**Deep-towed side-scan sonar vehicle**

**Who needs it, and why**
- An integrator is fitting out one research ship to map nodule fields, slopes and wrecks down to 6,000 m.
- One vehicle is wanted this year. It is a premium product: getting it back matters more than its price.

**What it must do**
- Map 600 m of seabed to each side at 2 knots, with an along-track footprint of 5 m or less at the edge. Profile the sediment below.
- Ride level without propulsion or steering, 10 to 30 kg lighter than sea water.
- Take up to 100 kg of the customer's own instruments.
- If the tow gear snags, free itself on command, surface and be easy to find.
- Let the electronics come out on deck without removing the sonars.

**The ship's gear**
- A depressor leads to a 50 m neutral tether, 20 mm thick, with a strength member round a 12 mm coaxial core.
- Supply: 300 V DC, up to 500 W.
- The gantry's docking head takes two eyes on one cross axis: bore 70 mm, 40 mm long, 388 mm between centres, at least 700 mm above the hull. The hoist shackle has a 50 mm pin.

**Limits**
- Length 5.6 m, width 1.3 m, height 2.8 m with the tow fitting hanging.
- Mass 2.7 t in air, drained.
- Swing under the docking head: 15° fore and aft at most.
- Hoisted out at 0.5 m/s, it hangs no more than 8° from level.

**Loads**
- The tether may lead from 25° aft of plumb to 10° above level ahead, and 50° to either side. The vehicle must hold a 50 kN snatch from anywhere in that range.
- A steadying line pulls 3.3 kN straight astern.
- Salt water, near-freezing depths, hot decks.

## Design

## What the sea and the ship ask

- **Depth.** 6,000 m of sea water is about 61 MPa on anything that holds air.
- **Hoisting.** The vehicle weighs 23.5 kN drained. It can lift 13 kN of water in the body and 7.5 kN in the tail, so the hook sees 44 kN.
- **Snatch.** I put the joint's stops outside the asked range: 29° aft, 15° above level and 60° aside. A tether can be dragged against them, so 50 kN at the stops is the load case. Its side part is 50 × sin 60° = 43 kN.
- **Sonar.** At 170 kHz the wavelength is 8.8 mm. A 1,200 mm array gives 8.8 / 1,200 × 600 m = 4.4 m at the edge of the swath; 1,000 mm would give 5.3 m and miss.

## A body that floods

| Choice | Option | Result |
|---|---|---|
| Hull | One titanium pressure hull, 1 m across | Needs a wall of about 140 mm: 1,700 kg per metre against 805 kg displaced. It sinks. |
| | **Flooded fairing, two small housings** | Only the electronics stay dry |
| Buoyancy | Glass spheres, 432 mm, about 25 kg of lift each | Some 32 are needed; with three in each cross-section they fill 4.8 m of the body |
| | **Syntactic foam, 0.59 g/cm³** | Fills the odd spaces: 1.8 m³ × 435 kg/m³ ≈ 0.8 t of lift |
| Tow point | Tip of the nose | A tether leading aft of plumb runs into the dome |
| | **Under the chin** | Hangs clear, and falls away when released |
| Steadying | Fins | Catch lines and the gantry |
| | **Tail ball, 1,180 mm wide on a 1,000 mm body** | Puts drag aft with nothing to snag; its effect is to be tested |

Most of the foam lies high and the housings, profiler and trim weights lie low, so the body rights itself. The chin tow gives a small nose-up moment, which the trim weights cancel.

## One girder from chin to tail

Six 12 mm rings stand 780 or 590 mm apart, to suit whole foam slabs. Top beam, 6 mm webs and spine bar form a girder 605 mm deep. A 50 kN pull straight down puts 50,000 / (6 × 485) = 17 MPa of shear in the fore web. The girder runs on to a post in the tail, which carries a boom for the steadying line, so the shells take none of that pull.

## Letting the tether lead anywhere

Fork, cross and clevis make a crossed joint with a 50 mm pitch pin and a 40 mm yaw pin. The axes are 105 mm apart, so the side pull puts 43 kN × 0.105 m = 4.5 kN m across the pitch eye. Counting 19 mm of metal on each side of the bore, that is about 73 MPa with the straight pull; I estimate a peak of 165 MPa, against a yield of 205.

The stainless strut behind the joint is parted from the aluminium by acetal sheets and phenolic sleeves and bushes.

## Letting go

One M30 separation bolt holds the fork; with two, both would have to fire. The side pull prises with 43 kN × 0.215 m = 9.3 kN m over a half-width of 85 mm. That asks 110 kN of the bolt, plus 25 kN of straight pull. A low key takes shear and twist, and its sloping flanks raise the estimate to 175 kN. The bolt is tightened to 220 and rated for 350. Once it fires, a spring pushes the fork off with about 550 N.

## Keeping 61 MPa out

The boards are 100 mm wide, on a 120 mm rack, which leads to a bore of 160. With a 40 mm wall of titanium grade 2, the stress at the bore is √3 × 61 × 120² / (120² − 80²) = 190 MPa, against a yield of 275. A 25 mm wall would see 252, and 315 in a proof test at 1.25 times the pressure.

The caps are 85 mm thick, each with two face seals on the tube's ground end, so nothing has to fit the raw bore. The junction box is full of oil at sea pressure and needs no such wall.

## Hanging from the docking head

A welded frame stands on eight lugs and puts the eyes 800 mm above the hull. A 50 mm pin carries the hoist link. A sleeve in a slot of the link stops the swing at 12°. At 110 kN, 2.5 times the flooded weight, I estimate 100 MPa in cross beams of 12 mm tube, against 110 beside a weld. Lifting gear at sea is commonly held to 85% of yield at that load, here 94 MPa, so the two cross beams under the hoist pin are solid bars, which brings them to about 80 MPa. The top rails that carry these bars have no such sum yet; their bending must be worked out before the frame is welded. The frame takes a proof load of 110 kN before its first hoist.

## A plastic skin on a metal frame

Cold and depth shrink the skin by about 0.75% against the frame. One screw pins each panel; the others pass through bushes with 8 mm of play. The tail holds about 740 l, so five 190 mm drains let it out during the hoist.

## Making one vehicle

One vehicle pays for no dies. Only nose and tail need vacuum-forming tools, and both tail halves share one.

| Pieces | Material | Process | What it asks |
|---|---|---|---|
| Panels | ASA | Laser cut, bent hot, drilled | Single curvature |
| Nose, tail | ASA | Vacuum formed, seats routed | Flat screw seats, as the wall varies |
| Rings, webs, lugs | Aluminium 5052-H32 | Laser | Flat outlines, play for welding |
| Beams, frame tubes | Aluminium 6061-T6 | Sawn, drilled | Straight members |
| Fork, cross, clevis | Stainless 316 | Milled | Few set-ups |
| Housings | Titanium grade 2 | Sawn tube, turned caps | Seals on end faces |
| Joint bushes | Phenolic laminate | Turned | Room to swell in water |
| Saddles, clamps | HDPE | Routed, slit | Slit takes up scatter |
| Trim weights | Mild steel, painted | Sawn, drilled | Plain bars on studs |

Foam, arrays, profiler, sensors, beacons, connectors and the separation bolt are bought.

## Power and leads

500 W at 300 V is 1.7 A. Each of three transmit channels draws 19 A at 48 V, about 0.9 kW, but for 2 ms at most, so a local store supplies the pulse. The core enters through the chin with slack for the joint's whole range, and ends in the junction box. Leads run along both sides of the keel. The core's loop needs a splice that pulls apart when the fork falls. The model still shows plain cable there; the splice must part at less than the 32 kg that the dropped gear weighs in water.

## Building and servicing

The frame is welded and painted first. Then come strut, arrays, lower foam, housings, sensors, upper foam, tow fork, skin, lifting frame and, last, the rest of the tow joint. The lugs are drilled through the lifting frame's holes once both weldments exist. For service the lower tail half and the aft lower panel come off, the leads are unplugged, the lock bars unscrewed and the saddles slackened, and each housing slides aft on two rods; the sonars stay put. A housing weighs nearly 120 kg and tips once it is half out. The cradle under the tail would stop a trolley that moved aft with it, and the gap between the last ring and that cradle is 550 mm long, against the housing's 860. So two roller stands come with the vehicle, one for the gap and one, as long as a housing, for behind the cradle. Both must stand there before a housing is slid in or out.

## Against the brief

The model that follows has none of the changes that I still ask for below. Swing, rings, fork, cross, cap ports, panel gaps, the core's splice, the instruments' wiring and the lifting frame's rails and proof load hold up its release. The roller stands aren't in the model and are still to be drawn; they must be there when the housings first go in.

- **Size:** met. 5,053 mm long over the stern eye, 1,180 wide, about 2,480 high with the tow joint plumb; 5,600, 1,300 and 2,800 are allowed.
- **Mass:** met, 2,400 kg drained, of 2,700.
- **Depth:** to be tested. The tube holds by calculation, but I estimate 250 MPa in the mouths of the cap ports, against a yield of 275. The proof test makes that about 312, so they would yield locally. Whether the connectors' seal faces then stay flat must be worked out first; if not, the caps must be thicker.
- **Footprint:** met, 4.4 m of 5, if the maker confirms that at least 1,060 mm of the array is active. **Swath and profiling at 2 knots:** to be tested at sea.
- **Lift and level ride:** estimated 17 kg light; to be tested afloat.
- **Docking head and shackle:** met; eyes as asked, 800 mm up where 700 is the least, and a 55 mm hole for the pin.
- **Swing:** missed for now. The stop allows 12° between vehicle and hoist link, which is enough only if the docking head holds the link upright. The ship must confirm that; if it can't, the stop must bear on the head itself. **Hoisting attitude:** estimated 6° tail down, with 8° allowed; to be tested.
- **Tether range:** met, 29° aft, 15° above level, 60° aside, for 25, 10 and 50 asked.
- **Snatch:** missed for now, and to be tested. I expect it to hold, but not unmarked. The fork's root may yield locally, and a full side snatch may yield the array notches of the first two rings and leave about 2 mm of set. Those welds are inspected after one. To end the yielding, the notches need doublers and the fork a rounder root, with the cross bevelled to clear it, all still to be sized; the weight of the doublers comes off the 17 kg of lift.
- **Steadying line:** met, 3.3 kN straight astern, the eye bolt's full rating.
- **Instruments:** met in weight, as 102 kg of trim can come out. Missed in balance if all 100 kg sits in the fourth bay: 30 kg of trim stays in the second bay and 2 kg at the bow, so the moment of trim and instruments goes from 87 kg m forward to 14 aft. Such a load must be spread fore and aft: two studs on the keel take 53 kg in the fourth bay, and the bow trim's own studs take 47, which keeps the 87 kg m. Every connector on the housings is taken, so each rear cap has a spare port, closed with a plug. It should see no more stress than the ports of the front caps, which have six, one of them in the middle and the closest 46 mm apart; here the nearest hole is 56 mm away. What the port joins inside is still to be worked out, as the telemetry board's six plugs are taken too. That split suits instruments as dense as steel; bulkier ones weigh less under water, so part of the trim must stay, and whether both find room is still to be checked.
- **Release and recovery:** to be tested. About 49 kg of lift remains, and strobe and radio have their own cells.
- **Supply:** fits 300 V and 500 W; the draw is to be tested.
- **Electronics out on deck:** missed until the roller stands are drawn and built; the sonars do stay put.
- **Salt water, cold, hot decks:** open. Ten zinc anodes guard the metal; their life is to be worked out. The skin shrinks 7.6 mm at its farthest screw, with 8 of play, so a sample must be measured. Warmed by 40 °C, the mid and aft panels grow about 3.4 mm toward each other, and the upper and lower panels about 4.5 mm, across gaps of 3 mm, which must be widened.
- **Price:** not costed.

design.py (build123d, millimetres) builds the pieces and their assembly, and ends with product, the parts list, where each made piece names the folder of its shop programs. Its other words: bodies: what moves as one, the first standing still; joins: how the copies of a body hold; joints: a tree, each at 0 in the pose drawn; holds_by: the pair that keeps a setting, or hand, or load; stops: copies that meet at the end of a range; cables: drawn only; order: each copy with the way it comes from, and how far; show: about six seconds of the product at work; stands: false if it is held, hung or bolted down; mounted: what a wall, door or bench holds; carries: the load of its use; yearly: how many are made in a year; spec: the ratings, loads, sizes and flows of such a product; drives: what moves each axis; tools: tool points with their payload. Part 1 of 4:

FILE: design.py
"""Deep-towed side-scan sonar vehicle, 6000 m class. Sizes count from the middle of the body's axis, x to the nose and y to port."""
from collections import namedtuple
from functools import cache
from math import acos, asin, atan, atan2, copysign, cos, degrees, hypot, pi, radians, sin, sqrt, tan

from build123d import *


HEADING = -90  # the nose points toward -y
SIDES = (1, -1)  # port, starboard
PLATE = 12  # rings, lugs, portals, cheeks and the tow strut
SLIP = 0.3  # play of a cut hole or notch round a cut or turned piece
FRAME_PLAY = 2.5  # play of a ring's notches and windows round the extrusions, which stray by 0.7, bow and twist; each lies on the floor of its own, and the weld bridges the rest

BODY_R = 500
SKIN = 8
SKIN_IN = BODY_R - SKIN
SEAM, PANEL_GAP = 1, 3  # between the halves of nose and tail; round each panel, which grows on a hot deck
# Cold and depth shrink the skin by 0.75 % against the frame, 7.6 at the farthest screw. So one screw pins each shell, and at the others it slides under a bush, in a hole with 8 of play
FLOAT_HOLE, FLOAT_PLAY = 28, 0.3
BUSH_D, BUSH_HEAD, SKIN_BUSH_D, STRIP_BUSH_D = 12, 4.5, 44, 24
# Forming leaves nose and tail thick at the crown and thin at the rim. So each screw has a flat seat, routed to a wall that counts from the inside, the tool's side; but for those of the straps and at the tail's rims
SEAT_WALL, SEAT_REACH, SEAT_COVE, SEAT_SPAN = {"pinned": 7, "floating": 6}, 31, 8, 160  # the span cleans up a wall of 12
DOME_PLAY = 0.6  # a flat seat tilts as the shell slides
NOSE_X = 2000
TAIL_X, TAIL_R, TAIL_BLEND = -1910, 590, 200
NOSE_VENT_D, NOSE_VENT_Y = 30, 60
CHIN_D, CHIN_X, CHIN_ROWS = 90, 30, (20, 60)  # eight holes run into one opening: the strut's boss stands in it, and the nose drains round it
LEAD_HOLE, LEAD_HOLE_D, LEAD_D = (2040, 140), 35, 12
SCREW_ANGLES = (6, 38, 62)  # from the level, in each quarter
SCREW_ROW = 28  # each side of a ring
SINK_D = 17.9  # ISO 10642 M8
STRAP_W, STRAP_ROW = 60, 16
STRAP_SPAN = 3  # degrees each way: the straps are short, so that the shells shrink freely
NOSE_STRAPS = (-60, -20, 30, 75)  # degrees over the tip
TAIL_STRAPS = (80, 112, 143, 171, 189, 217, 248, 280)  # degrees from ahead
# The tail holds 740 l of water. Five drains let it out as the vehicle rises: at 0.5 m/s 300 kg lag behind at most, and it hangs 6 degrees tail down; at 1 m/s 470 kg and 10 degrees.
# A cradle under the keel carries that, right under its centre, with 11 MPa in the shell
DRAIN_D, DRAINS = 190, ((-165, -245), (-165, 0), (-165, 245), (-375, -125), (-375, 125))  # in the ball's wake, behind the cradle
CRADLE_W, CRADLE_SPAN, CRADLE_SCREWS = 50, 42, (-38, -19, 0, 19, 38)  # degrees from the lowest point
TAIL_BOLTS, TAIL_BOLT_DIP = (-1350, -1470), 13
STRIP_W, STRIP_T, STRIP_CORNER = 50, 20, 6  # fenders and skids
STRIP_END, STRIP_FLOOR, STRIP_GROWTH = 25, 14, 3  # they shrink by 1.1 %: their end screws lie in open slots, under the face
FENDER_ANGLE, SKID_ANGLE = SCREW_ANGLES[1], -SCREW_ANGLES[2]

# Buoyancy
FOAM_DENSITY = 0.59  # syntactic foam for 6000 m, in blocks that its maker casts and shapes
SLAB, SLAB_PLAY, PAD_T, PAD_W = 189.5, 0.5, 4, 60
FOAM_R, TAIL_SLABS = 478, 2
FOAM_FLOOR, FOAM_SPLIT, NOSE_FOAM_Y, LOWER_FOAM_Y = -85, 7, 108, 72
TIP_FOAM_STEP, TIP_FOAM_FACE = 190, 330  # ahead of the nose dome's centre
FOAM_CORNER = 12
UPPER_RODS = ((290, 50), (140, 250))
LOWER_RODS = ((125, -135), (275, -335))
ROD_D, ROD_THREAD, ROD_CHAMFER = 16, 45, 1.5  # plain bar, threaded at its ends
ROD_HOLE, FOAM_HOLE, FOAM_MOUTH = 18, 17, 32  # the rods float in the rings as the slabs shrink
UPPER_ROD, LOWER_ROD = 4080, 1260

# Inner frame
BAY_SLABS = (4, 3, 3, 3, 3)
RINGS = [1850 - sum(n * (SLAB + SLAB_PLAY) + 2 * PAD_T + PLATE for n in BAY_SLABS[:k]) for k in range(6)]
BAYS = [(a + b) / 2 for a, b in zip(RINGS, RINGS[1:])]
BAND_W, BAND_T = 80, 8
RING_R = SKIN_IN - BAND_T
UPPER_BAND, LOWER_BAND = (-12, 192), (208, 332)
BEAM, BEAM_Z, KEEL_WALL, TOP_WALL = 80, 440, 10, 8
BEAM_PROUD, KEEL_ENDS = 6, (-2000, 1150)
STRINGER, STRINGER_WALL, STRINGER_R = 60, 6, 382
# Top beam, webs and spine bar are one girder, 605 deep: a snatch of 50 kN straight down puts 17 MPa of shear in the fore web and 65 MPa in the bar, against 110 beside a weld.
SPINE, WEB_T, WEB_SNIPE, WEB_HOLE = (80, 40, 6), 6, 12, 280
# The girder runs on into the tail, to a stern post that bears the drogue's boom. A hanger under it holds up the keel's end with the cradle, and is narrow enough for the housings to be drawn past it.
STERN_POST_X = RINGS[5] - (RINGS[1] - RINGS[2]) + (PLATE - BEAM) / 2
CRADLE_X, CRADLE_TOP = TAIL_X + 13, -410  # its web stands beside the screws
BOOM_D, BOOM_WALL, BOOM_END, BOOM_HOLE, BOOM_ACCESS = 60, 8, 25, 72, 16  # the boom ends flush with the skin, which it doesn't touch
BEARER, BEARER_WALL, BEARER_Y = 30, 3, 300  # the upper foam lies on these and on the spine bar
TUBE_CORNER, VENT_D, VENT_FROM = 3, 10, 90
CABLE_WAY, NOSE_CABLE_WAY, CABLE_WAY_D = (72, -432), (-138, -429), 44
LUG_R, LUG_BOLT_R = 565, 535
POST_LUG, POST_BOLTS = (100, 310), (14, 20, 26, 32)  # from and to y; degrees from upright
LEG_LUG, LEG_BOLTS = (265, 365), (33, 39)
LUG_HOLE, BEAD = 17.5, 8  # the skin leaves this room for the weld round a lug
SHIM = 3  # picked at fitting, from none to 6, to take up the scatter of both weldments; the lugs are then drilled through the lifting frame's holes
KEEL_TOP = BEAM / 2 - BEAM_Z
DECK_Z, DECK_W = KEEL_TOP + PLATE, 520
DECK_WAY, DECK_WAY_D = (1190, 110), 50
TRIM, TRIM_SHIM, TRIM_PITCH = (490, 130, 20), 4, 340
# Each stack: its x, its seat, its turn, its weights and its shims. They leave 17 kg of lift, the centre of buoyancy 64 over the centre of mass, and the body level at 2 knots; a shim moved from end to end tilts it 2 degrees.
# The middle stack stays; the others come off through the fore lower panel and the tail's lower half. The last place has bare studs, for instruments.
TRIM_STACKS = ((1745, DECK_Z, 90, 6, 4), (BAYS[1], KEEL_TOP, 0, 3, 0), (-1620, KEEL_TOP, 0, 3, 2), (BAYS[3], KEEL_TOP, 0, 0, 0))
DECK_STUD, KEEL_STUD = 190, 130
ANODE_D, ANODE_T = 70, 20
KEEL_ANODES = [BAYS[4] + 110 * k for k in (1, -1)]
DECK_ANODES = [(x, 215 * s) for x in (1150, 1225) for s in SIDES]
CLIPS = [x + k * 145 for x in BAYS[1:3] for k in (1, -1)]
CLIP_D, CLIP_T, CLIP_W, CLIP_SCREW = 25, 2, 15, 22

# Lifting frame
POST, POST_Y, POST_FOOT = 60, 185, 600
RAIL_H, RAIL_Z = 80, 1050  # the top rails' depth and underside
FRAME_TOP = RAIL_Z + RAIL_H
RAIL_WALL, FRAME_WALL, TRUSS_WALL = 12, 5, 4
TRUSS, TRUSS_LEAN = 50, 18  # the side members lie in a plane that leans in
LEG_FOOT_Z, LEG_TOP_Z = 355, 1070
SIDE_RAILS = (480, 400)
DIAGONAL_W, DIAGONAL_TOP_Z = 80, 585
BRACE_X = (740, 850)
FOOT_R = 507  # feet and portals clear the skin and its bushes
FRONT_PORTAL_X, MID_FOOT_X, REAR_PORTAL_X, REAR_FOOT_X = (x - 1.5 * PLATE - SHIM for x in RINGS[1:5])
PORTAL_BAR = (680, 760)
TOP_PLATE, TOP_PAD = (300, 370, 6), (240, 160, 10)
LIFT_X, LIFT_Z, LIFT_PIN, LIFT_SWING = 300, 1300, 50, 12
CHEEK_R, CHEEK_Y, CRADLE = 70, 188, 110
EYE_D, EYE_BORE, EYE_L = 120, 70, 40
LINK_T, LINK_R, LINK_EYE, LINK_HOLE = 40, 60, 150, 55
STOP_R, STOP_BOLT_HOLE, STOP_SLEEVE_D, STOP_SLOT = 90, 16.5, 22, 25  # the sleeve runs 1.5 clear, and the vehicle sinks 0.35 on its pin
LIFT_BUSH_D, LIFT_FLANGE = 60, (76, 4)
LIFT_GAP = LINK_T + 2 * LIFT_FLANGE[1] + 1
LIFT_GRIP = LIFT_GAP + 2 * PLATE
Keeper = namedtuple("Keeper", "length width thick pitch screw depth")  # an axle holder after DIN 15058: it lies so deep in a slot of its pin, which can then neither turn nor come out
LIFT_KEEPER, TOW_KEEPER, KEEPER_PLAY = Keeper(100, 30, 8, 70, 12, 8), Keeper(80, 25, 6, 50, 8, 6), 0.5
LIFT_SHIM = (LIFT_PIN, 62, 2)  # DIN 988 rings under the pin's head, picked from none to 4, so that the keeper meets its slot over cheeks that are 71 to 75 wide as rolled, welded and painted
CHEEK_ANODE = (-65, -122)  # guards the aluminium round the stainless pin

# Tow joint and strut, sized for a snatch of 50 kN from anywhere in their range. Led 60 degrees aside, it puts 4.5 kN m across the pitch eye and 73 kN on one bush.
# The eye then sees 165 MPa, its pin 140 and a cheek of the fork 100, with a notch peak of 240 at its root, against a yield of 205; the strut's webs see 90.
TOW_X, TOW_Z = 1970, -605
TOW_LEAN, TOW_AFT, TOW_AHEAD, TOW_YAW = 25, 29, 105, 60  # degrees: the pitch as drawn and at its two stops, from plumb, and the yaw each way
TOW_PIN, TOW_BUSH_D, TOW_BUSH_L, TOW_FLANGE = 40, 46, 26, (56, 3)  # the yaw axis, which is always pulled squarely
PITCH_PIN, PITCH_BUSH_D, PITCH_BUSH_L, PITCH_FLANGE = 50, 58, 35, (70, 3)
CROSS, CROSS_PITCH, PITCH_EYE_D, PITCH_EYE_L = 70, 105, 96, 104
HORN, HORN_ROOT, CROSS_FILLET = 67, -48, 12  # the stops: the cross's horn and corners land on the floors of fork and clevis
FORK_W, FORK_GAP, FORK_FILLET = 190, PITCH_EYE_L + 2 * PITCH_FLANGE[1] + 1, 3
FORK_R, FORK_FLOOR, FORK_TOP, FORK_ENDS = 45, PITCH_EYE_D / 2 + 1, 110, (-75, 45)
FORK_CHAMFER = 4  # round each cheek: at the port yaw stop the tether's core leaves its gland past this edge
# The release: one M30 bolt, tightened to 220 kN, holds the fork's flat top on two lands at the boss's outer edges. A wide, low key with flanks of 30 degrees takes shear and twist, and fits one way only.
# The worst snatch prises with 9.3 kN m, or twists with 5.2. It asks 175 kN of the bolt, the key's camming included; the lands stay shut, with 90 MPa at the heel, and the flanks would bear 145 MPa with no friction to help.
# Once the bolt is fired, a spring throws the fork off, and a pull from any side rolls it over its edge and clear
BOLT_X, BOLT_D, BOLT_PITCH, BOLT_L, BOLT_HEAD = sum(FORK_ENDS) / 2, 30, 2, 110, 45
LAND_W, LAND_H = 35, 1
KEY_SIZE, KEY_CORNER, KEY_OFFSET, KEY_H, KEY_FLANK, KEY_PLAY = (68, 150), 14, 2, 12, 30, 0.1
EJECTOR, EJECTOR_FREE, EJECTOR_COILS = (44, 5, 36), 54, 3  # outside, wire and fitted length; it presses with 550 N
CLEVIS_W, CLEVIS_GAP, CLEVIS_R, CLEVIS_FLOOR = 118, CROSS + 2 * TOW_FLANGE[1] + 1, 40, CROSS / 2 + 1
CLEVIS_HALF, CLEVIS_FOOT, CLEVIS_BORE, GLAND_D = 55, -72, 50, 20
SOCKET_FLANGE, SOCKET_PCD, SOCKET_D, SOCKET_L = (128, 20), 106, 60, 95  # the screws' heads stand 2 outside the restrictor, so that they are checked and drawn with it in place
SOCKET_BORE, SOCKET_ROOM = 40, 18  # the potting ends this far inside, where the core starts its bend
RESTRICTOR, RESTRICTOR_FROM = (84, 32, 160), 30
TETHER_D = 20
BOSS_W, BOSS_H, STRUT_Z, STRUT_DEPTH, INSULATOR = 170, 80, 465, 160, 2
STRUT_SLEEVE_D, STRUT_BUSH_D, STRUT_BUSH_HEAD = 20, 14, (24, 3)  # no metal joins the strut to the aluminium
STRUT_X = RINGS[0] + PLATE / 2 + INSULATOR
STRUT_W, STRUT_BOLT_Y, BACKING_H = BOSS_W + 2 * (PLATE + BEAD), 62, 40  # wide enough to pass the twist of a side pull on to the deck
STRUT_WINDOW, STRUT_WINDOWS = 130, (-230, -65, 100, 265)
NUT_BAR = (BOSS_W - 2 * BEAD, 40, 20)
STRUT_ROWS = [DECK_Z - PLATE / 2 + s * ((PLATE + BACKING_H) / 2 + BEAD) for s in (-1, 1)]  # one under the deck and one over it
STRUT_BOLTS = [(STRUT_BOLT_Y * s, z) for z in STRUT_ROWS for s in SIDES]
STRUT_SCREWS = [(STRUT_BOLT_Y * s, 360) for s in SIDES]
RUN, PRESS = 0.3, 0.08  # a bush's play on its pin, with room to swell, and its interference; its flange is captive behind the cheek
PIN_PLAY = 0.05

# Pressure housings
# 610 bar puts 190 MPa in the bore and at the tube's ends, against a yield of 275, and a proof test at 1.25 times that 238; the lands bear 130 MPa.
# The caps see 140 MPa, with a notch peak of 250 in the mouth of a port.
HOUSING_Y, HOUSING_Z = 190, -255
TUBE_D, TUBE_BORE, TUBE_L = 240, 160, 690
CAP_FLANGE, CAP_SPIGOT, CAP_PILOT, CAP_LEAD, CAP_PCD = 85, 12, TUBE_BORE - 6, 3, 222
CAP_DISH = 0.1  # the seal face is turned this hollow, so that it lies flat once the sea has bent the cap; it is anodised against galling (AMS 2488, type 2), as the tube's end slides 0.1 on it at each dive
# Two face seals on each ground end of the tube, so that nothing fits its raw bore. The sea shuts the gap behind them; squeeze 25 %, fill 78 %.
O_RINGS, CORD, GROOVE_W, GROOVE_DEPTH = (180, 196), 4, 5.4, 3
DOWEL, DOWEL_SEAT, DOWEL_PRESS, DOWEL_PLAY = (8, 20), 12, 0.03, 0.1
PORTS = ((-52, 0), (0, 0), (52, 0), (-46, 46), (46, 46), (0, 55))
PURGE_AT, SPARE_PORT_AT, DRAWING_EYE_AT = (50, 35), (-50, 35), (0, 10)  # the spare port is for instruments
PORT_D, PORT_PITCH, PLUG_END = 16, 1.5, 75
SADDLE_R, SADDLE_T, SADDLE_BOLT_R = 158, 40, 143
SADDLE_EAR, EAR_FOOT, EAR_SCREW, EAR_TOP = 30, 128, 150, 164
SADDLE_BOLTS = (210, 270, 330)
SADDLE_SLIT = 6  # takes up the scatter of the tube's raw outside
SLIDE_D, SLIDE_ANGLES = 30, (240, 300)  # a housing is drawn out aft on two rods
SLIDE_R = (TUBE_D + SLIDE_D) / 2 + SLIP
LOCK_BAR, LOCK_DROP, LOCK_CAP_Y, LOCK_RING_Y = (320, 40, 25), 30, 70, 140  # holds a housing endwise, at one angle of roll
TRAY, TRAY_TAB, TRAY_BEND, TRAY_DROP = (640, 120, 4), 32, 4, 16
TRAY_SCREW = (35, -19)
DISC_D, DISC_T = TUBE_BORE - 3, 12  # room for the raw bore, which also closes by 0.4 at depth
BOARD, BOARD_HOLES, STANDOFF = (160, 100, 1.6), (74, 44), 10  # Eurocard
BOARD_PLUGS = [(x, y) for x in (66, -66) for y in (-26, 0, 26)]
BOARD_STATIONS, MODULE_STATIONS = (530, 200), (405, 325, 70)
MODULE_BASE, MODULE_HOLES = (70, 120, 4), (25, 53)
HOUSING_AFT = RINGS[5] - PLATE / 2 - SADDLE_T
HOUSING_X = HOUSING_AFT + CAP_FLANGE + TUBE_L / 2
CAP_X = HOUSING_X + TUBE_L / 2
TRAY_X = CAP_X - CAP_SPIGOT - TRAY[0]

# Junction box
BOX_AT, BOX_D, BOX_BORE, BOX_L, BOX_END, BOX_PCD = (-200, -240), 180, 140, 110, 20, 160
LID_SPIGOT, LID_PLAY, LID_O_RING, LID_GROOVE = 15, 0.1, (135, 3), (135.1, 4.1)  # fill 70 %, with room to swell in the oil
LID_PORTS = ((-40, -25), (40, -25), (0, 35), (0, -45))  # two leads, the compensator, and the plug that the oil is pumped in through
BLEED_X, BLEED_FACE = 57, (32, 3)  # a plug at the very top lets all air out; the oil then shrinks by 0.05 l, a third of what the compensator holds
BOX_X = RINGS[0] + PLATE / 2

# Sonars and instruments
ARRAY_X, ARRAY, ARRAY_DIP, ARRAY_PAD = 0, (1200, 100, 58), 20, (50, 104, 15)
# The pads are drilled and tapped through the array's holes once the frame is welded. Each screw has its own shim, picked from none to 6 against a straight edge, so that the eight seats lie in one plane within 0.1
ARRAY_SHIM = (40, 26, SHIM)
ARRAY_R = STRINGER_R + STRINGER / 2 + ARRAY_PAD[2] + SHIM
ARRAY_STATIONS, ARRAY_SCREW_Y, ARRAY_GRIP, ARRAY_PORT = (60, 420, 780, 1140), 36, 40, 24
PROFILER_X, PROFILER_D, PROFILER_Z, PROFILER_WINDOW = BAYS[0], 380, (-445, -175), 400
PROFILER_BACK, PROFILER_PCD, PROFILER_GRIP = 320, 350, 23  # it is screwed to its ring from below, and drops out through the deck
PROFILER_RING, MOUNT_PITCH, MOUNT_D, MOUNT_H = 420, 340, 50, 30
PROFILER_PORT_Z, PROFILER_FLAT, PORT_FLAT = -230, 130, 6  # each connector seals on a flat
ALTIMETER_X, ALTIMETER_D, ALTIMETER_PCD, ALTIMETER_TOP = DECK_WAY[0], 60, 82, 100
Clamp = namedtuple("Clamp", "bore width reach pitch screw")
SMALL_CLAMP, LARGE_CLAMP = Clamp(50, 100, 34, 72, 8), Clamp(70, 150, 53, 116, 10)
CLAMP_T, CLAMP_SLIT, CLAMP_PLAY = 30, 3, 0.15
DEPTH_Z, RELEASE_Y, RELEASE_Z, RELEASE_COLLAR = -270, 185, -250, 60
RELEASE_CLAMPS = [RELEASE_Z + s * (RELEASE_COLLAR + CLAMP_T) / 2 for s in SIDES]
BEACON_Y, BEACON_Z = 90, sum(PORTAL_BAR) / 2
TRANSPONDER_X, TRANSPONDER_CLAMPS, TRANSPONDER_TOP = -2110, (200, 340), 930
STEM_D, KEEPER = 80, (85, 6)
STEM_FOOT, STEM_SHOULDER = TRANSPONDER_CLAMPS[0] - CLAMP_T / 2 - 1, TRANSPONDER_CLAMPS[1] + CLAMP_T / 2  # its shoulder rests on the upper clamp
GUARD_D, GUARD_BORE, GUARD_PCD, GUARD_T = 120, 70, 96, 10
STERN_X = TRANSPONDER_X + LARGE_CLAMP.reach

X, Y, Z = Vector(1, 0, 0), Vector(0, 1, 0), Vector(0, 0, 1)
ON_FLOOR = (Align.CENTER, Align.CENTER, Align.MIN)
COARSE = {3: 0.5, 4: 0.7, 6: 1, 8: 1.25, 10: 1.5, 12: 1.75, 16: 2, 20: 2.5}
CLEARANCE = {3: 3.2, 4: 4.5, 6: 6.6, 8: 9, 10: 11, 12: 13.5, 16: 17.5}
Bore = namedtuple("Bore", "at along d depth thread thread_depth pitch sink reamed flat", defaults=(0, 0, 0, 0, False, False))
Member = namedtuple("Member", "w h wall length start end place")


# ---- Sketches, holes and places that many pieces share

def polar(r, angle):
    return r * cos(radians(angle)), r * sin(radians(angle))


def circle_of(pcd, count, first=0):
    return [polar(pcd / 2, first + 360 * k / count) for k in range(count)]


def corners(x, y):
    return [(a * x, b * y) for a in SIDES for b in SIDES]


def mirrored(half):
    return [*half, *[(-y, z) for y, z in reversed(half)]]


def facing(at, way, x_dir=None):
    return Location(Plane(origin=at, x_dir=x_dir, z_dir=way))


def across(x, y=0, z=0):
    """A piece's XY plane set across the body, its z toward the nose."""
    return facing((x, y, z), X, Y)


def handed(x, thickness, side):
    """A flat piece drawn for port, lying from x forward; turned over for starboard."""
    return across(x) if side > 0 else facing((x + thickness, 0, 0), -X, -Y)


def lengthwise(x, y, z, thickness):
    """A flat piece drawn as seen from starboard, lying from y to port."""
    return facing((x, y + thickness, z), -Y, X)


def outward(angle):
    return Vector(0, *polar(1, angle))


def flank(angle, side):
    return angle if side > 0 else 180 - angle


def tapped(at, along, d, depth, pitch=None):
    pitch = pitch or COARSE[d]
    return Bore(Vector(at), Vector(along), round((d - pitch) * 10 + 0.01) / 10, depth + 3 * pitch, d, depth, pitch)


def tapped_through(at, along, d, thickness):
    return tapped(at, along, d, thickness + 3 * COARSE[d])


def drilled(at, along, d, thickness, sink=0):
    return Bore(Vector(at), Vector(along), d, thickness + 0.3 * d + 2, sink=sink)


def cut_holes(bores):
    """Drills, taps and countersinks the piece that is being built."""
    tools = []
    for b in bores:
        r, mouth = b.d / 2, max(b.d, b.thread, b.sink) / 2
        wall = [(mouth, 0), (r, r - mouth)] if b.sink else [(mouth, -b.thread_depth), (r, -b.thread_depth)] if b.thread else []
        tools.append(facing(b.at, -b.along) * turned((0, 1), (mouth, 1), *wall, (r, (0 if b.flat else 0.6 * r) - b.depth), (0, -b.depth)))
    add(tools, mode=Mode.SUBTRACT)


@cache
def turned(*half_section):
    with BuildPart() as piece:
        with BuildSketch(Plane.XZ):
            Polygon(*half_section, align=None)
        revolve(axis=Axis.Z)
    return piece.part


def sector(inner, outer, first, last):
    with BuildSketch() as sketch:
        with BuildLine():
            a = CenterArc((0, 0), inner, first, last - first)
            b = CenterArc((0, 0), outer, first, last - first)
            Line(a @ 0, b @ 0)
            Line(a @ 1, b @ 1)
        make_face()
    return sketch.sketch


def taut(*discs):
    """The outline of a band drawn taut round discs (x, y, radius), listed anticlockwise."""
    pairs = list(zip(discs, discs[1:] + discs[:1]))
    normals = [degrees(atan2(b[1] - a[1], b[0] - a[0]) - acos((a[2] - b[2]) / hypot(b[0] - a[0], b[1] - a[1]))) for a, b in pairs]
    with BuildSketch() as sketch:
        with BuildLine():
            for (a, b), normal, following in zip(pairs, normals, normals[1:] + normals[:1]):
                Line(*[Vector(disc[:2]) + Vector(polar(disc[2], normal)) for disc in (a, b)])
                if b[2]:
                    CenterArc(b[:2], b[2], normal, (following - normal) % 360)
        make_face()
    return sketch.sketch


# ---- Skin

SKIN_ANGLES = [a for angle in SCREW_ANGLES for a in (angle, 180 - angle, 180 + angle, 360 - angle)]
MIDDLE_ANGLES = (90, 270)
SEAM_ANGLE = degrees(PANEL_GAP / 2 / BODY_R)
# Each length of skin: its two rings, and its rows of screws.
PANELS = {"fore": (RINGS[1], RINGS[0], (RINGS[0] - SCREW_ROW, RINGS[1] + SCREW_ROW)),
          "mid": (RINGS[3], RINGS[1], (RINGS[1] - SCREW_ROW, RINGS[2] + SCREW_ROW, RINGS[3] + SCREW_ROW)),
          "aft": (RINGS[5], RINGS[3], (RINGS[3] - SCREW_ROW, RINGS[4] + SCREW_ROW, RINGS[5] + SCREW_ROW))}
NOSE_ROW, TAIL_ROW = RINGS[0] + SCREW_ROW, RINGS[5] - SCREW_ROW
FENDER_ROWS = PANELS["fore"][2]
SKIN_ROWS = (NOSE_ROW, *[x for _, _, rows in PANELS.values() for x in rows], TAIL_ROW)
PINNED_ROWS = (*[rows[1] for _, _, rows in PANELS.values()], TAIL_ROW)
LUGS = ((RINGS[1], POST_LUG, POST_BOLTS), (RINGS[2], LEG_LUG, LEG_BOLTS), (RINGS[3], POST_LUG, POST_BOLTS), (RINGS[4], LEG_LUG, LEG_BOLTS))


def fixing(x, angle):
    """How the skin is held there: "pinned", "floating", under a "strip", or not at all."""
    if angle in MIDDLE_ANGLES:
        return None if x == NOSE_ROW else "pinned" if x in PINNED_ROWS else "floating"
    level = round(degrees(asin(sin(radians(angle)))))
    if x == NOSE_ROW and level == SCREW_ANGLES[0]:
        return "pinned"
    if x in FENDER_ROWS and level == FENDER_ANGLE or TAIL_ROW < x < NOSE_ROW and level == SKID_ANGLE:
        return "strip"
    beside_lug = level == SCREW_ANGLES[2] and any(abs(x - ring) == SCREW_ROW for ring, span, _ in LUGS if span == POST_LUG)
    return None if beside_lug else "floating"


FIXINGS = [(x, a, fixing(x, a)) for x in SKIN_ROWS for a in (*SKIN_ANGLES, *MIDDLE_ANGLES) if fixing(x, a)]


def faced(x, angle):
    """Whether the screw there has a routed seat."""
    return x == NOSE_ROW or x == TAIL_ROW and abs(outward(angle).Z) > 0.5


def skin_hole(at, way, how):
    return drilled(at, -way, CLEARANCE[8], SKIN, SINK_D) if how == "pinned" else drilled(at, -way, FLOAT_HOLE, SKIN)


def panel_span(length, upper):
    first = 0 if upper else 180
    return first + SEAM_ANGLE, first + 180 - SEAM_ANGLE, PANELS[length][0] + PANEL_GAP / 2, PANELS[length][1] - PANEL_GAP / 2


def panel_windows(length, upper):
    """Slots for the lugs above and windows for the sonars below: from and to angle, from and to x."""
    if upper:
        windows = [(*sorted(90 - s * degrees(asin(v)) for v in ((y0 - BEAD) / BODY_R, (y1 + BEAD) / SKIN_IN)), x - PLATE / 2 - BEAD, x + PLATE / 2 + BEAD) for x, (y0, y1), _ in LUGS for s in SIDES]
    else:
        half = degrees(asin((ARRAY[1] / 2 + BEAD) / SKIN_IN))
        windows = [(a - half, a + half, ARRAY_X - BEAD, ARRAY_X + ARRAY[0] + BEAD) for a in (180 + ARRAY_DIP, 360 - ARRAY_DIP)]
        half = degrees(asin(PROFILER_WINDOW / 2 / BODY_R))  # the profiler's
        windows.append((270 - half, 270 + half, PROFILER_X - PROFILER_WINDOW / 2, PROFILER_X + PROFILER_WINDOW / 2))
    return [w for w in windows if w[2] < PANELS[length][1] and w[3] > PANELS[length][0]]


def panel_holes(length, upper):
    holes = [skin_hole((*polar(BODY_R, a), x), Vector(polar(1, a)), how) for x, a, how in FIXINGS if x in PANELS[length][2] and (a < 180) == upper]
    if not upper:  # the altimeter looks through the foremost; the others drain
        holes += [drilled((0, -BODY_R, x), Y, ALTIMETER_D, SKIN) for x in (ALTIMETER_X, *BAYS[1:]) if PANELS[length][0] < x < PANELS[length][1]]
    return holes


def panel(length, upper):
    first, last, aft, fore = panel_span(length, upper)
    with BuildPart() as shell:
        extrude(Pos(Z=aft) * sector(SKIN_IN, BODY_R, first, last), fore - aft, dir=Z)
        for a0, a1, x0, x1 in panel_windows(length, upper):
            extrude(Pos(Z=x0) * sector(SKIN_IN - 2, BODY_R + 2, a0, a1), x1 - x0, dir=Z, mode=Mode.SUBTRACT)
        cut_holes(panel_holes(length, upper))
    return shell.part


def make_fore_upper_panel():
    return panel("fore", True)


def make_mid_upper_panel():
    return panel("mid", True)


def make_aft_upper_panel():
    return panel("aft", True)


def make_fore_lower_panel():
    return panel("fore", False)


def make_mid_lower_panel():
    return panel("mid", False)


def make_aft_lower_panel():
    return panel("aft", False)


def nose_body(r, back, side):
    """One side of a dome of radius r about the origin, with a cuff that runs back to x."""
    with BuildPart() as body:
        with BuildSketch(Plane.XZ):
            with BuildLine():
                Polyline((0, r), (back, r), (back, 0), (r, 0))
                CenterArc((0, 0), r, 0, 90)
            make_face()
        revolve(axis=Axis((0, 0, 0), (-side, 0, 0)), revolution_arc=180)
    return body.part


def tail_body(inset, front):
    """The upper half of the ball about the origin, blended into a cuff that runs forward to x."""
    rise = degrees(asin((BODY_R + TAIL_BLEND) / (TAIL_R + TAIL_BLEND)))
    centre = polar(TAIL_R + TAIL_BLEND, rise)
    with BuildPart() as body:
        with BuildSketch():
            with BuildLine():
                ball = CenterArc((0, 0), TAIL_R - inset, rise, 180 - rise)
                blend = CenterArc(centre, TAIL_BLEND + inset, 180 + rise, 90 - rise)
                Polyline(blend @ 1, (front, BODY_R - inset), (front, 0), ball @ 1)
            make_face()
        revolve(axis=Axis.X, revolution_arc=180)
    return body.part


def nose_strap_screws(side):
    """Where each screw's head lies, from the dome's centre, and the way it faces."""
    ways = [Vector(cos(radians(a)), 0, sin(radians(a))) for a in NOSE_STRAPS]
    return [(way * sqrt(BODY_R ** 2 - STRAP_ROW ** 2) + Y * (side * STRAP_ROW), way) for way in ways]


def tail_strap_screws():
    ways = [Vector(*polar(1, a)) for a in TAIL_STRAPS]
    return [(way * sqrt(TAIL_R ** 2 - STRAP_ROW ** 2) + Z * STRAP_ROW, way) for way in ways]


LEAD_WAY = Vector(LEAD_HOLE[0] - NOSE_X, LEAD_HOLE[1], -sqrt(BODY_R ** 2 - (LEAD_HOLE[0] - NOSE_X) ** 2 - LEAD_HOLE[1] ** 2)).normalized()
NOSE_STRAP_R, TAIL_STRAP_R, CRADLE_R = (round(sqrt((r - SKIN) ** 2 - (w / 2) ** 2), 1) for r, w in ((BODY_R, STRAP_W), (TAIL_R, STRAP_W), (TAIL_R, CRADLE_W)))


Seat = namedtuple("Seat", "at way how ends")  # its screw's place on its floor, the way it faces, and from and to x


def row_seats(row, ring, centre, side):
    """The seats of that half of a dome which lies toward side; they run out through its edge."""
    ends = sorted(x - centre for x in (ring - copysign(SEAT_COVE, row - ring), row + copysign(SEAT_REACH, row - ring)))
    return [Seat(X * (x - centre) + outward(a) * (SKIN_IN + SEAT_WALL[how]), outward(a), how, ends) for x, a, how in FIXINGS if x == row and faced(x, a) and outward(a).dot(side) > 0]


def nose_seats(side):
    return row_seats(NOSE_ROW, RINGS[0], NOSE_X, Y * side)


def tail_seats(upper):
    on_cradle = [Seat(outward(90 + a) * (CRADLE_R + SKIN), outward(90 + a), "floating", (-SEAT_SPAN / 2, SEAT_SPAN / 2)) for a in CRADLE_SCREWS]
    return row_seats(TAIL_ROW, RINGS[5], TAIL_X, Z) + on_cradle * (not upper)


def seat_holes(seats):
    return [skin_hole(seat.at, seat.way, seat.how) for seat in seats]


def cut_seats(seats):
    """Faces and drills the shell that is being built."""
    for seat in seats:
        with BuildSketch(Plane(seat.at + X * (sum(seat.ends) / 2 - seat.at.X), X, X.cross(seat.way)), mode=Mode.PRIVATE) as section:
            RectangleRounded(seat.ends[1] - seat.ends[0] + 2 * SEAT_COVE, 3 * SEAT_COVE, SEAT_COVE, align=(Align.CENTER, Align.MIN))
        extrude(section.sketch, SEAT_SPAN / 2, both=True, mode=Mode.SUBTRACT)
    cut_holes(seat_holes(seats))


def nose_holes(side):
    holes = [*[skin_hole(at, way, "pinned") for at, way in nose_strap_screws(side)], drilled((BODY_R, side * NOSE_VENT_Y, 0), -X, NOSE_VENT_D, 20),
             *[drilled((TOW_X + BOLT_X - NOSE_X + s * CHIN_X, side * y, -BODY_R), Z, CHIN_D, 25) for y in CHIN_ROWS for s in SIDES]]
    return holes + [drilled(LEAD_WAY * BODY_R, -LEAD_WAY, LEAD_HOLE_D, SKIN)] * (side * LEAD_HOLE[1] > 0)


def tail_holes(upper):
    """Both halves are drawn crown up. The transponder stands in the upper one's large hole, and air comes in round it."""
    holes = [*[skin_hole(at, way, "pinned") for at, way in tail_strap_screws()], drilled((-TAIL_R, 0, 0), X, BOOM_HOLE, SKIN),
             *[skin_hole(X * (x - TAIL_X) + outward(a) * BODY_R, outward(a), how) for x, a, how in FIXINGS if x == TAIL_ROW and a < 180 and not faced(x, a)]]
    if upper:
        return holes + [drilled((TRANSPONDER_X - TAIL_X, 0, TAIL_R), -Z, STEM_D + 2 * BEAD, 80)]
    return holes + [drilled(X * (x - TAIL_X) + outward(TAIL_BOLT_DIP) * BODY_R, -outward(TAIL_BOLT_DIP), CLEARANCE[10], SKIN) for x in TAIL_BOLTS]


def nose_half(side):
    back = RINGS[0] + PANEL_GAP / 2 - NOSE_X
    with BuildPart() as shell:
        add(nose_body(BODY_R, back, side))
        add(nose_body(SKIN_IN, back, side), mode=Mode.SUBTRACT)
        split(bisect_by=Plane(Y * (side * SEAM / 2), z_dir=Y * side))
        cut_holes(nose_holes(side))
        cut_seats(nose_seats(side))
    return shell.part


def make_port_nose():
    return nose_half(1)


def make_starboard_nose():
    return nose_half(-1)


def tail_shell(upper):
    front = RINGS[5] - PANEL_GAP / 2 - TAIL_X
    with BuildPart() as shell:
        add(tail_body(0, front))
        add(tail_body(SKIN, front), mode=Mode.SUBTRACT)
        split(bisect_by=Plane.XY.offset(SEAM / 2))
        cut_holes(tail_holes(upper))
        cut_seats(tail_seats(upper))
        if not upper:
            with BuildSketch():
                with Locations(*DRAINS):
                    Circle(DRAIN_D / 2)
            extrude(amount=TAIL_R, mode=Mode.SUBTRACT)
    return shell.part


def make_tail_half():
    return tail_shell(True)


def make_lower_tail_half():  # has the drains, and hangs on the cradle
    return tail_shell(False)


Hoop = namedtuple("Hoop", "r span width holes")


def hoop_of(r, span, width, angles, row):
    return Hoop(r, span, width, [tapped_through((*polar(r, a), z), (*polar(-1, a), 0), 8, BAND_T) for a in angles for z in ((row, -row) if row else (0,))])


HOOPS = {
    "Upper band": hoop_of(SKIN_IN, UPPER_BAND, BAND_W, [a for a in (*SKIN_ANGLES, *MIDDLE_ANGLES) if not UPPER_BAND[1] < a < UPPER_BAND[0] + 360], SCREW_ROW),
    "Lower band": hoop_of(SKIN_IN, LOWER_BAND, BAND_W, [a for a in (*SKIN_ANGLES, *MIDDLE_ANGLES) if LOWER_BAND[0] < a < LOWER_BAND[1]], SCREW_ROW),
    "Nose strap": hoop_of(NOSE_STRAP_R, (-STRAP_SPAN, STRAP_SPAN), STRAP_W, [0], STRAP_ROW),
    "Tail strap": hoop_of(TAIL_STRAP_R, (-STRAP_SPAN, STRAP_SPAN), STRAP_W, [0], STRAP_ROW),
    "Cradle band": hoop_of(CRADLE_R, (270 - CRADLE_SPAN, 270 + CRADLE_SPAN), CRADLE_W, [270 + a for a in CRADLE_SCREWS], 0)}


def hoop(name):
    r, span, width, holes = HOOPS[name]
    with BuildPart() as strip:
        extrude(sector(r - BAND_T, r, *span), width / 2, dir=Z, both=True)
        cut_holes(holes)
    return strip.part


def make_upper_band():
    return hoop("Upper band")


def make_lower_band():
    return hoop("Lower band")


def make_nose_strap():
    return hoop("Nose strap")


def make_tail_strap():
    return hoop("Tail strap")


def make_cradle_band():
    return hoop("Cradle band")


def float_bush(rim, edge, grip, play=FLOAT_PLAY):
    """From the spigot's end, which the screw draws down on a band, to the head, whose underside is z = 0."""
    length = grip + play
    return [(BUSH_D / 2 - 0.2, length), (BUSH_D / 2, length - 0.2), (BUSH_D / 2, 0), (rim / 2, 0), (rim / 2, -edge), (SINK_D / 2 + 1, -BUSH_HEAD)]


SKIN_BUSH, STRIP_BUSH = float_bush(SKIN_BUSH_D, 1.5, SKIN), float_bush(STRIP_BUSH_D, 3, SKIN + STRIP_FLOOR)
DOME_BUSH = float_bush(SKIN_BUSH_D, 1.5, SEAT_WALL["floating"], DOME_PLAY)


def bush_hole(profile):
    return drilled((0, 0, -BUSH_HEAD), Z, CLEARANCE[8], BUSH_HEAD + profile[0][1], SINK_D)


def make_skin_bush():
    return turned_piece(SKIN_BUSH, holes=[bush_hole(SKIN_BUSH)])


def make_dome_bush():
    return turned_piece(DOME_BUSH, holes=[bush_hole(DOME_BUSH)])


def make_strip_bush():
    return turned_piece(STRIP_BUSH, holes=[bush_hole(STRIP_BUSH)])


SHORT_STRIP, LONG_STRIP = ([x - PANELS[length][2][1] for x in PANELS[length][2]] for length in ("fore", "mid"))  # their screws, from the one that pins them
STRIP_CUTS = ((STRIP_BUSH_D + 2, STRIP_FLOOR), (BUSH_D + 0.4, 0))  # width and floor: for a bush's head, and for its spigot


def strip_ends(rows):
    return min(rows) - STRIP_END, max(rows) + STRIP_END


def strip_slot(x, width):
    """Runs out through the strip's end."""
    with BuildSketch() as sketch:
        with Locations((x + (STRIP_END - STRIP_GROWTH) / 2 * (1 if x > 0 else -1), 0)):
            SlotCenterToCenter(STRIP_END + STRIP_GROWTH, width)
    return sketch.sketch


def strip(rows):
    aft, fore = strip_ends(rows)
    with BuildPart() as bar:
        with BuildSketch(Plane.YZ.offset(aft)):
            with Locations((0, STRIP_T / 2)):
                RectangleRounded(STRIP_W, STRIP_T, STRIP_CORNER)
        extrude(amount=fore - aft)
        for width, floor in STRIP_CUTS:
            with BuildSketch(Plane.XY.offset(floor)):
                Circle(width / 2)
                add([strip_slot(x, width) for x in rows if x])
            extrude(amount=STRIP_T, mode=Mode.SUBTRACT)
    return bar.part


def make_fender():
    return strip(SHORT_STRIP)


def make_skid():  # each lower panel has its own pair; the vehicle lies on the middle pair in the ship's cradle, so the fore and aft panels come off there
    return strip(LONG_STRIP)


# ---- Inner frame

def both_sides(points):
    return [(s * y, z) for s in SIDES for y, z in points]


def clamp_holes(clamp, y, z):
    return [tapped_through((y + s * clamp.pitch / 2, z, PLATE), -Z, clamp.screw, PLATE) for s in SIDES]


def ring_blank():
    """A disc notched for the top beam, the stringers and the arrays, and pierced for the spine bar, the bearers and the upper tie rods."""
    with BuildSketch() as sketch:
        Circle(RING_R)
        with Locations((0, BEAM_Z + BEAM / 2)):
            Rectangle(BEAM + FRAME_PLAY, 2 * BEAM, mode=Mode.SUBTRACT)
        with Locations(*[Rot(Z=flank(-ARRAY_DIP, s)) for s in SIDES]):
            with Locations((STRINGER_R + STRINGER / 2, 0)):
                Rectangle(2 * STRINGER, STRINGER + FRAME_PLAY, mode=Mode.SUBTRACT)
            with Locations((ARRAY_R + ARRAY[2] - 4, 0)):
                RectangleRounded(2 * ARRAY[2], ARRAY[1] + 8, 4, mode=Mode.SUBTRACT)
        with Locations((0, FOAM_FLOOR + (FRAME_PLAY - SPINE[1]) / 2)):
            Rectangle(SPINE[0] + FRAME_PLAY, SPINE[1] + FRAME_PLAY, mode=Mode.SUBTRACT)
        with Locations(*both_sides([(BEARER_Y, FOAM_FLOOR + (FRAME_PLAY - BEARER) / 2)])):
            Rectangle(BEARER + FRAME_PLAY, BEARER + FRAME_PLAY, mode=Mode.SUBTRACT)
        with Locations(*both_sides(UPPER_RODS)):
            Circle(ROD_HOLE / 2, mode=Mode.SUBTRACT)
        with Locations(*both_sides([(320, 230)])):
            Circle(45, mode=Mode.SUBTRACT)
    return sketch.sketch


def keel_ring_blank():
    with BuildSketch() as sketch:
        add(ring_blank())
        with Locations((0, -BEAM_Z - BEAM / 2)):
            Rectangle(BEAM + FRAME_PLAY, 2 * BEAM, mode=Mode.SUBTRACT)
        with Locations(*both_sides([(115, 40)])):
            Circle(75, mode=Mode.SUBTRACT)
        with Locations(*both_sides([CABLE_WAY])):
            Circle(CABLE_WAY_D / 2, mode=Mode.SUBTRACT)
    return sketch.sketch


BOX_SCREWS = circle_of(BOX_PCD, 4, 45)
NOSE_RING_HOLES = [*[hole for z in RELEASE_CLAMPS for hole in clamp_holes(LARGE_CLAMP, RELEASE_Y, z)], *[tapped_through((y, z, PLATE), -Z, 10, PLATE) for y, z in STRUT_SCREWS],
                   *[drilled((BOX_AT[0] + y, BOX_AT[1] + z, PLATE), -Z, CLEARANCE[8], PLATE) for y, z in BOX_SCREWS]]
MID_RING_HOLES = clamp_holes(SMALL_CLAMP, 0, DEPTH_Z)
SADDLE_SCREWS = [polar(SADDLE_BOLT_R, a) for a in SADDLE_BOLTS]
LOCK_SCREWS = both_sides([(LOCK_RING_Y, -LOCK_DROP)])
SLIDES = [(s * HOUSING_Y + y, HOUSING_Z + z) for s in SIDES for y, z in (polar(SLIDE_R, a) for a in SLIDE_ANGLES)]
AFT_RING_HOLES = [tapped_through((s * HOUSING_Y + y, HOUSING_Z + z, PLATE), -Z, 8, PLATE) for s in SIDES for y, z in SADDLE_SCREWS + LOCK_SCREWS]


def make_nose_ring():
    with BuildPart() as ring:
        with BuildSketch():
            add(ring_blank())
            with Locations(*STRUT_BOLTS):
                Circle((STRUT_SLEEVE_D + SLIP) / 2, mode=Mode.SUBTRACT)
            with Locations(*both_sides([NOSE_CABLE_WAY])):
                Circle(CABLE_WAY_D / 2, mode=Mode.SUBTRACT)
            with Locations(*both_sides(LOWER_RODS)):  # the lower tie rods are fed in through these
                Circle(ROD_HOLE / 2, mode=Mode.SUBTRACT)
        extrude(amount=PLATE)
        cut_holes(NOSE_RING_HOLES)
    return ring.part


def make_mid_ring():
    with BuildPart() as ring:
        with BuildSketch():
            add(keel_ring_blank())
            with Locations(*both_sides(LOWER_RODS)):
                Circle(ROD_HOLE / 2, mode=Mode.SUBTRACT)
        extrude(amount=PLATE)
        cut_holes(MID_RING_HOLES)
    return ring.part


def make_aft_ring():
    with BuildPart() as ring:
        with BuildSketch():
            add(keel_ring_blank())
            with Locations(*both_sides([(HOUSING_Y, HOUSING_Z)])):
                Circle(TUBE_D / 2 + 5, mode=Mode.SUBTRACT)
            with Locations(*SLIDES):
                Circle(SLIDE_D / 2 + SLIP, mode=Mode.SUBTRACT)
        extrude(amount=PLATE)
        cut_holes(AFT_RING_HOLES)
    return ring.part


def lug_holes(angles):
    return [polar(LUG_BOLT_R, 90 - a) for a in angles]


def lug_bores(angles):
    return [drilled((x, y, PLATE), -Z, LUG_HOLE, PLATE) for x, y in lug_holes(angles)]


def lug(span, angles, root=SKIN_IN, thickness=PLATE):
    with BuildPart() as plate:
        with BuildSketch() as outline:
            add(sector(root, LUG_R, 0, 90))
            with Locations((sum(span) / 2, LUG_R / 2)):
                Rectangle(span[1] - span[0], LUG_R, mode=Mode.INTERSECT)
            fillet([v for v in outline.vertices() if hypot(v.X, v.Y) > LUG_BOLT_R], 12)
            with Locations(*lug_holes(angles)):
                Circle(LUG_HOLE / 2, mode=Mode.SUBTRACT)
        extrude(amount=thickness)
    return plate.part


def make_post_lug():
    return lug(POST_LUG, POST_BOLTS)


def make_leg_lug():
    return lug(LEG_LUG, LEG_BOLTS)


def make_post_shim():
    return lug(POST_LUG, POST_BOLTS, FOOT_R, SHIM)


def make_leg_shim():
    return lug(LEG_LUG, LEG_BOLTS, FOOT_R, SHIM)


WEB_H = BEAM_Z - BEAM / 2 - FOAM_FLOOR


def web(bay, hole=0):
    """Stands between the two halves of the foam, welded all round; its corners clear the rings' welds."""
    with BuildPart() as plate:
        with BuildSketch() as outline:
            Rectangle(RINGS[bay] - RINGS[bay + 1] - PLATE, WEB_H)
            chamfer(outline.vertices(), WEB_SNIPE)
            if hole:
                Circle(hole / 2, mode=Mode.SUBTRACT)
        extrude(amount=WEB_T)
    return plate.part


def make_fore_web():
    return web(0)


def make_spine_web():
    return web(1, WEB_HOLE)


MOUNTS = [(PROFILER_X + x, y) for x, y in corners(MOUNT_PITCH / 2, MOUNT_PITCH / 2)]
ALTIMETER_SCREWS = circle_of(ALTIMETER_PCD, 3)
STACKS = [Pos(x, 0, seat) * Rot(Z=turn) for x, seat, turn, _, _ in TRIM_STACKS]
STUDS = [[(stack * Pos(X=s * TRIM_PITCH / 2)).position for s in SIDES] for stack in STACKS]
DECK_STUDS, KEEL_STUDS = STUDS[0], STUDS[1] + STUDS[2] + STUDS[3]
DECK_HOLES = [*[tapped_through((x, y, PLATE), -Z, 8, PLATE) for x, y in DECK_ANODES], *[tapped_through((ALTIMETER_X + x, y, PLATE), -Z, 6, PLATE) for x, y in ALTIMETER_SCREWS],
              *[tapped_through((p.X, p.Y, PLATE), -Z, 10, PLATE) for p in DECK_STUDS], *[drilled((x, y, PLATE), -Z, CLEARANCE[10], PLATE) for x, y in MOUNTS]]


def make_profiler_deck():
    """Carries the profiler and the fore trim weights, and takes the tow load past them to the keel, which it laps."""
    with BuildPart() as deck:
        with BuildSketch():
            with Locations((PROFILER_X, 0)):
                Rectangle(RINGS[0] - RINGS[1] - PLATE, DECK_W)
                Circle(PROFILER_D / 2 + 10, mode=Mode.SUBTRACT)
            with Locations((ALTIMETER_X, 0)):
                Circle(ALTIMETER_D / 2 + 1, mode=Mode.SUBTRACT)
            with Locations(*[(DECK_WAY[0], s * DECK_WAY[1]) for s in SIDES]):
                Circle(DECK_WAY_D / 2, mode=Mode.SUBTRACT)
        extrude(amount=PLATE)
        cut_holes(DECK_HOLES)
    return deck.part


STERN_HOLES = [hole for z in TRANSPONDER_CLAMPS for hole in clamp_holes(LARGE_CLAMP, 0, z)]


def make_stern_plate():
    low, high = TRANSPONDER_CLAMPS[0] - CLAMP_T, BEAM_Z + BEAM / 2 + 10
    with BuildPart() as plate:
        with BuildSketch():
            with Locations((0, (low + high) / 2)):
                RectangleRounded(LARGE_CLAMP.width + 10, high - low, 20)
        extrude(amount=PLATE)
        cut_holes(STERN_HOLES)
    return plate.part


def make_tail_cradle():
    """Joins the cradle's band to the keel."""
    r = CRADLE_R - BAND_T
    y = r * sin(radians(CRADLE_SPAN - 1))
    with BuildPart() as plate:
        with BuildSketch():
            Polygon(*mirrored([(y, CRADLE_TOP), (y, -TAIL_R)]), align=None)
            Circle(r, mode=Mode.INTERSECT)
            with Locations((0, BEAM / 2 - BEAM_Z)):
                Rectangle(BEAM + FRAME_PLAY, 2 * BEAM, mode=Mode.SUBTRACT)
        extrude(amount=WEB_T, dir=Z)
    return plate.part

BOOM_X = STERN_POST_X - BEAM / 2
BOOM_L = BOOM_X - (TAIL_X - TAIL_R) - BOOM_END
# It floods by these holes, and a key reaches the transponder's keeper through the larger.
BOOM_HOLES = [drilled((BOOM_D / 2, 0, z), -X, d, BOOM_D) for z, d in ((BOOM_X - TRANSPONDER_X, BOOM_ACCESS), (BOOM_L - VENT_FROM, VENT_D))]
BOOM_END_HOLES = [tapped_through((0, 0, BOOM_END), -Z, 12, BOOM_END)]


def make_drogue_boom():
    with BuildPart() as tube:
        Cylinder(BOOM_D / 2, BOOM_L, align=ON_FLOOR)
        Hole(BOOM_D / 2 - BOOM_WALL)
        cut_holes(BOOM_HOLES)
    return tube.part


def make_boom_end():
    """Takes the drogue eye."""
    with BuildPart() as disc:
        Cylinder(BOOM_D / 2, BOOM_END, align=ON_FLOOR)
        cut_holes(BOOM_END_HOLES)
    return disc.part


def member(w, h, wall, start, end, wide, start_face=None, end_face=None):
    """A box section from start to end, w toward wide, each end cut to the face that it meets."""
    start, end = Vector(start), Vector(end)
    plane = Plane(start, wide, end - start)
    cuts = [tuple(round(degrees(atan(-face.dot(way) / face.dot(plane.z_dir))), 2) for way in (plane.x_dir, plane.y_dir)) if face else (0, 0) for face in (start_face, end_face)]
    return Member(w, h, wall, round((end - start).length, 2), *cuts, Location(plane))


def truss(x, z, side):
    return Vector(x, side * (POST_Y + (RAIL_Z - z) * tan(radians(TRUSS_LEAN))), z)


def truss_y(z, offset=0):
    return truss(0, z, 1).Y + offset / cos(radians(TRUSS_LEAN))


def side_members(side):
    """The members of one side of the lifting frame, and that side's stringer and bearer."""
    def upper_face(a, b):
        normal = outward(flank(TRUSS_LEAN, side))
        return (b - a).normalized().cross(normal) * side

    def on_face(point, way, origin, face, half):
        return point + way * ((half - (point - origin).dot(face)) / way.dot(face))

    leg = truss(REAR_FOOT_X + PLATE, LEG_FOOT_Z, side), truss(REAR_PORTAL_X, LEG_TOP_Z, side)
    diagonal = truss(MID_FOOT_X + PLATE, LEG_FOOT_Z, side), truss(FRONT_PORTAL_X, DIAGONAL_TOP_Z, side)
    brace_top = truss(BRACE_X[1], RAIL_Z, side)
    brace_foot = on_face(brace_top, truss(BRACE_X[0], SIDE_RAILS[0], side) - brace_top, diagonal[0], upper_face(*diagonal), DIAGONAL_W / 2)
    found = {"Rear leg": member(TRUSS, TRUSS, TRUSS_WALL, *leg, upper_face(*leg), X, X),
             "Diagonal": member(DIAGONAL_W, TRUSS, TRUSS_WALL, *diagonal, upper_face(*diagonal), X, X),
             "Brace": member(TRUSS, TRUSS, TRUSS_WALL, brace_foot, brace_top, upper_face(brace_foot, brace_top), upper_face(*diagonal), Z),
             "Top rail": member(RAIL_H, POST, RAIL_WALL, (REAR_PORTAL_X + PLATE, side * POST_Y, RAIL_Z + RAIL_H / 2), (FRONT_PORTAL_X, side * POST_Y, RAIL_Z + RAIL_H / 2), Z)}
    for name, z in zip(("Upper rail", "Lower rail"), SIDE_RAILS):
        end = truss(MID_FOOT_X, z, side)
        start = on_face(end, X, leg[0], upper_face(*leg), -TRUSS / 2)
        found[name] = member(TRUSS, TRUSS, TRUSS_WALL, start, end, upper_face(start, end), upper_face(*leg))
    way = outward(flank(-ARRAY_DIP, side))
    found["Stringer"] = member(STRINGER, STRINGER, STRINGER_WALL, way * STRINGER_R + X * FRAME_AFT, way * STRINGER_R + X * BOX_X, way)
    found["Foam bearer"] = member(BEARER, BEARER, BEARER_WALL, *[(x, side * BEARER_Y, FOAM_FLOOR - BEARER / 2) for x in (TAIL_SLAB_X, BOX_X)], Y)
    return found


FRAME_AFT = RINGS[5] - PLATE / 2 - BEAM_PROUD
TAIL_SLAB_X = RINGS[5] - PLATE / 2 - PAD_T - TAIL_SLABS * SLAB
PORT, STARBOARD = side_members(1), side_members(-1)
MEMBERS = {**{name: m for name, m in PORT.items() if name != "Brace"}, "Port brace": PORT["Brace"], "Starboard brace": STARBOARD["Brace"],
           "Post": member(POST, POST, FRAME_WALL, (0, 0, POST_FOOT), (0, 0, RAIL_Z), X),
           "Cross beam": member(RAIL_H, POST, RAIL_WALL, (0, POST / 2 - POST_Y, RAIL_Z + RAIL_H / 2), (0, POST_Y - POST / 2, RAIL_Z + RAIL_H / 2), Z),
           "Keel": member(BEAM, BEAM, KEEL_WALL, (KEEL_ENDS[0], 0, -BEAM_Z), (KEEL_ENDS[1], 0, -BEAM_Z), Z),
           "Spine bar": member(*SPINE, *[(x, 0, FOAM_FLOOR - SPINE[1] / 2) for x in (STERN_POST_X - BEAM / 2 - BEAM_PROUD, BOX_X)], Y),
           "Stern post": member(BEAM, BEAM, TOP_WALL, (STERN_POST_X, 0, FOAM_FLOOR), (STERN_POST_X, 0, -KEEL_TOP), Y),
           "Keel hanger": member(*SPINE, (STERN_POST_X, 0, KEEL_TOP), (STERN_POST_X, 0, FOAM_FLOOR - SPINE[1]), X),
           "Top beam": member(BEAM, BEAM, TOP_WALL, (STERN_X + PLATE, 0, BEAM_Z), (BOX_X, 0, BEAM_Z), Z)}


def member_holes(name):
    """The keel floods and drains through its open ends, every other tube through a hole near each end."""
    m = MEMBERS[name]
    if name != "Keel":
        return [drilled((m.w / 2, 0, z), -X, VENT_D, m.w) for z in (VENT_FROM, m.length - VENT_FROM)]
    flanks = ((8, 0, KEEL_ANODES), (6, BEAM_Z + CABLE_WAY[1] - CLIP_SCREW, CLIPS))
    return [*[tapped_through((m.w / 2, 0, p.X - KEEL_ENDS[0]), -X, 10, m.wall) for p in KEEL_STUDS],
            *[tapped_through((up, s * m.h / 2, x - KEEL_ENDS[0]), -Y * s, d, m.wall) for d, up, xs in flanks for x in xs for s in SIDES]]


def box_section(name):
    m = MEMBERS[name]
    with BuildPart() as tube:
        with BuildSketch(Plane.XY.offset(-m.w)):
            RectangleRounded(m.w, m.h, TUBE_CORNER)
            Rectangle(m.w - 2 * m.wall, m.h - 2 * m.wall, mode=Mode.SUBTRACT)
        extrude(amount=m.length + 2 * m.w)
        for z, (mitre, bevel), keep in ((0, m.start, Keep.TOP), (m.length, m.end, Keep.BOTTOM)):
            split(bisect_by=Plane((0, 0, z), z_dir=(-tan(radians(mitre)), -tan(radians(bevel)), 1)), keep=keep)
        cut_holes(member_holes(name))
    return tube.part


def make_keel():
    return box_section("Keel")


def make_top_beam():
    return box_section("Top beam")


def make_stern_post():
    return box_section("Stern post")


def make_keel_hanger():
    return box_section("Keel hanger")


def make_stringer():
    return box_section("Stringer")


def make_spine_bar():
    return box_section("Spine bar")


def make_foam_bearer():
    return box_section("Foam bearer")


def trim_holes(thickness):
    return [drilled((s * TRIM_PITCH / 2, 0, thickness), -Z, CLEARANCE[10], thickness) for s in SIDES]


def trim_bar(thickness):
    with BuildPart() as weight:
        Box(*TRIM[:2], thickness, align=ON_FLOOR)
        cut_holes(trim_holes(thickness))
    return weight.part


def make_trim_weight():
    return trim_bar(TRIM[2])


def make_trim_shim():
    return trim_bar(TRIM_SHIM)


ARRAY_PAD_HOLES = [tapped_through((0, s * ARRAY_SCREW_Y, ARRAY_PAD[2]), -Z, 8, ARRAY_PAD[2]) for s in SIDES]


def make_array_pad():
    """Lies across a stringer and is welded along its two long edges, so that an array is screwed on from outside."""
    with BuildPart() as pad:
        Box(*ARRAY_PAD, align=ON_FLOOR)
        cut_holes(ARRAY_PAD_HOLES)
    return pad.part


def make_array_shim():
    with BuildPart() as shim:
        with BuildSketch():
            RectangleRounded(*ARRAY_SHIM[:2], 3)
            Circle(CLEARANCE[8] / 2, mode=Mode.SUBTRACT)
        extrude(amount=ARRAY_SHIM[2])
    return shim.part
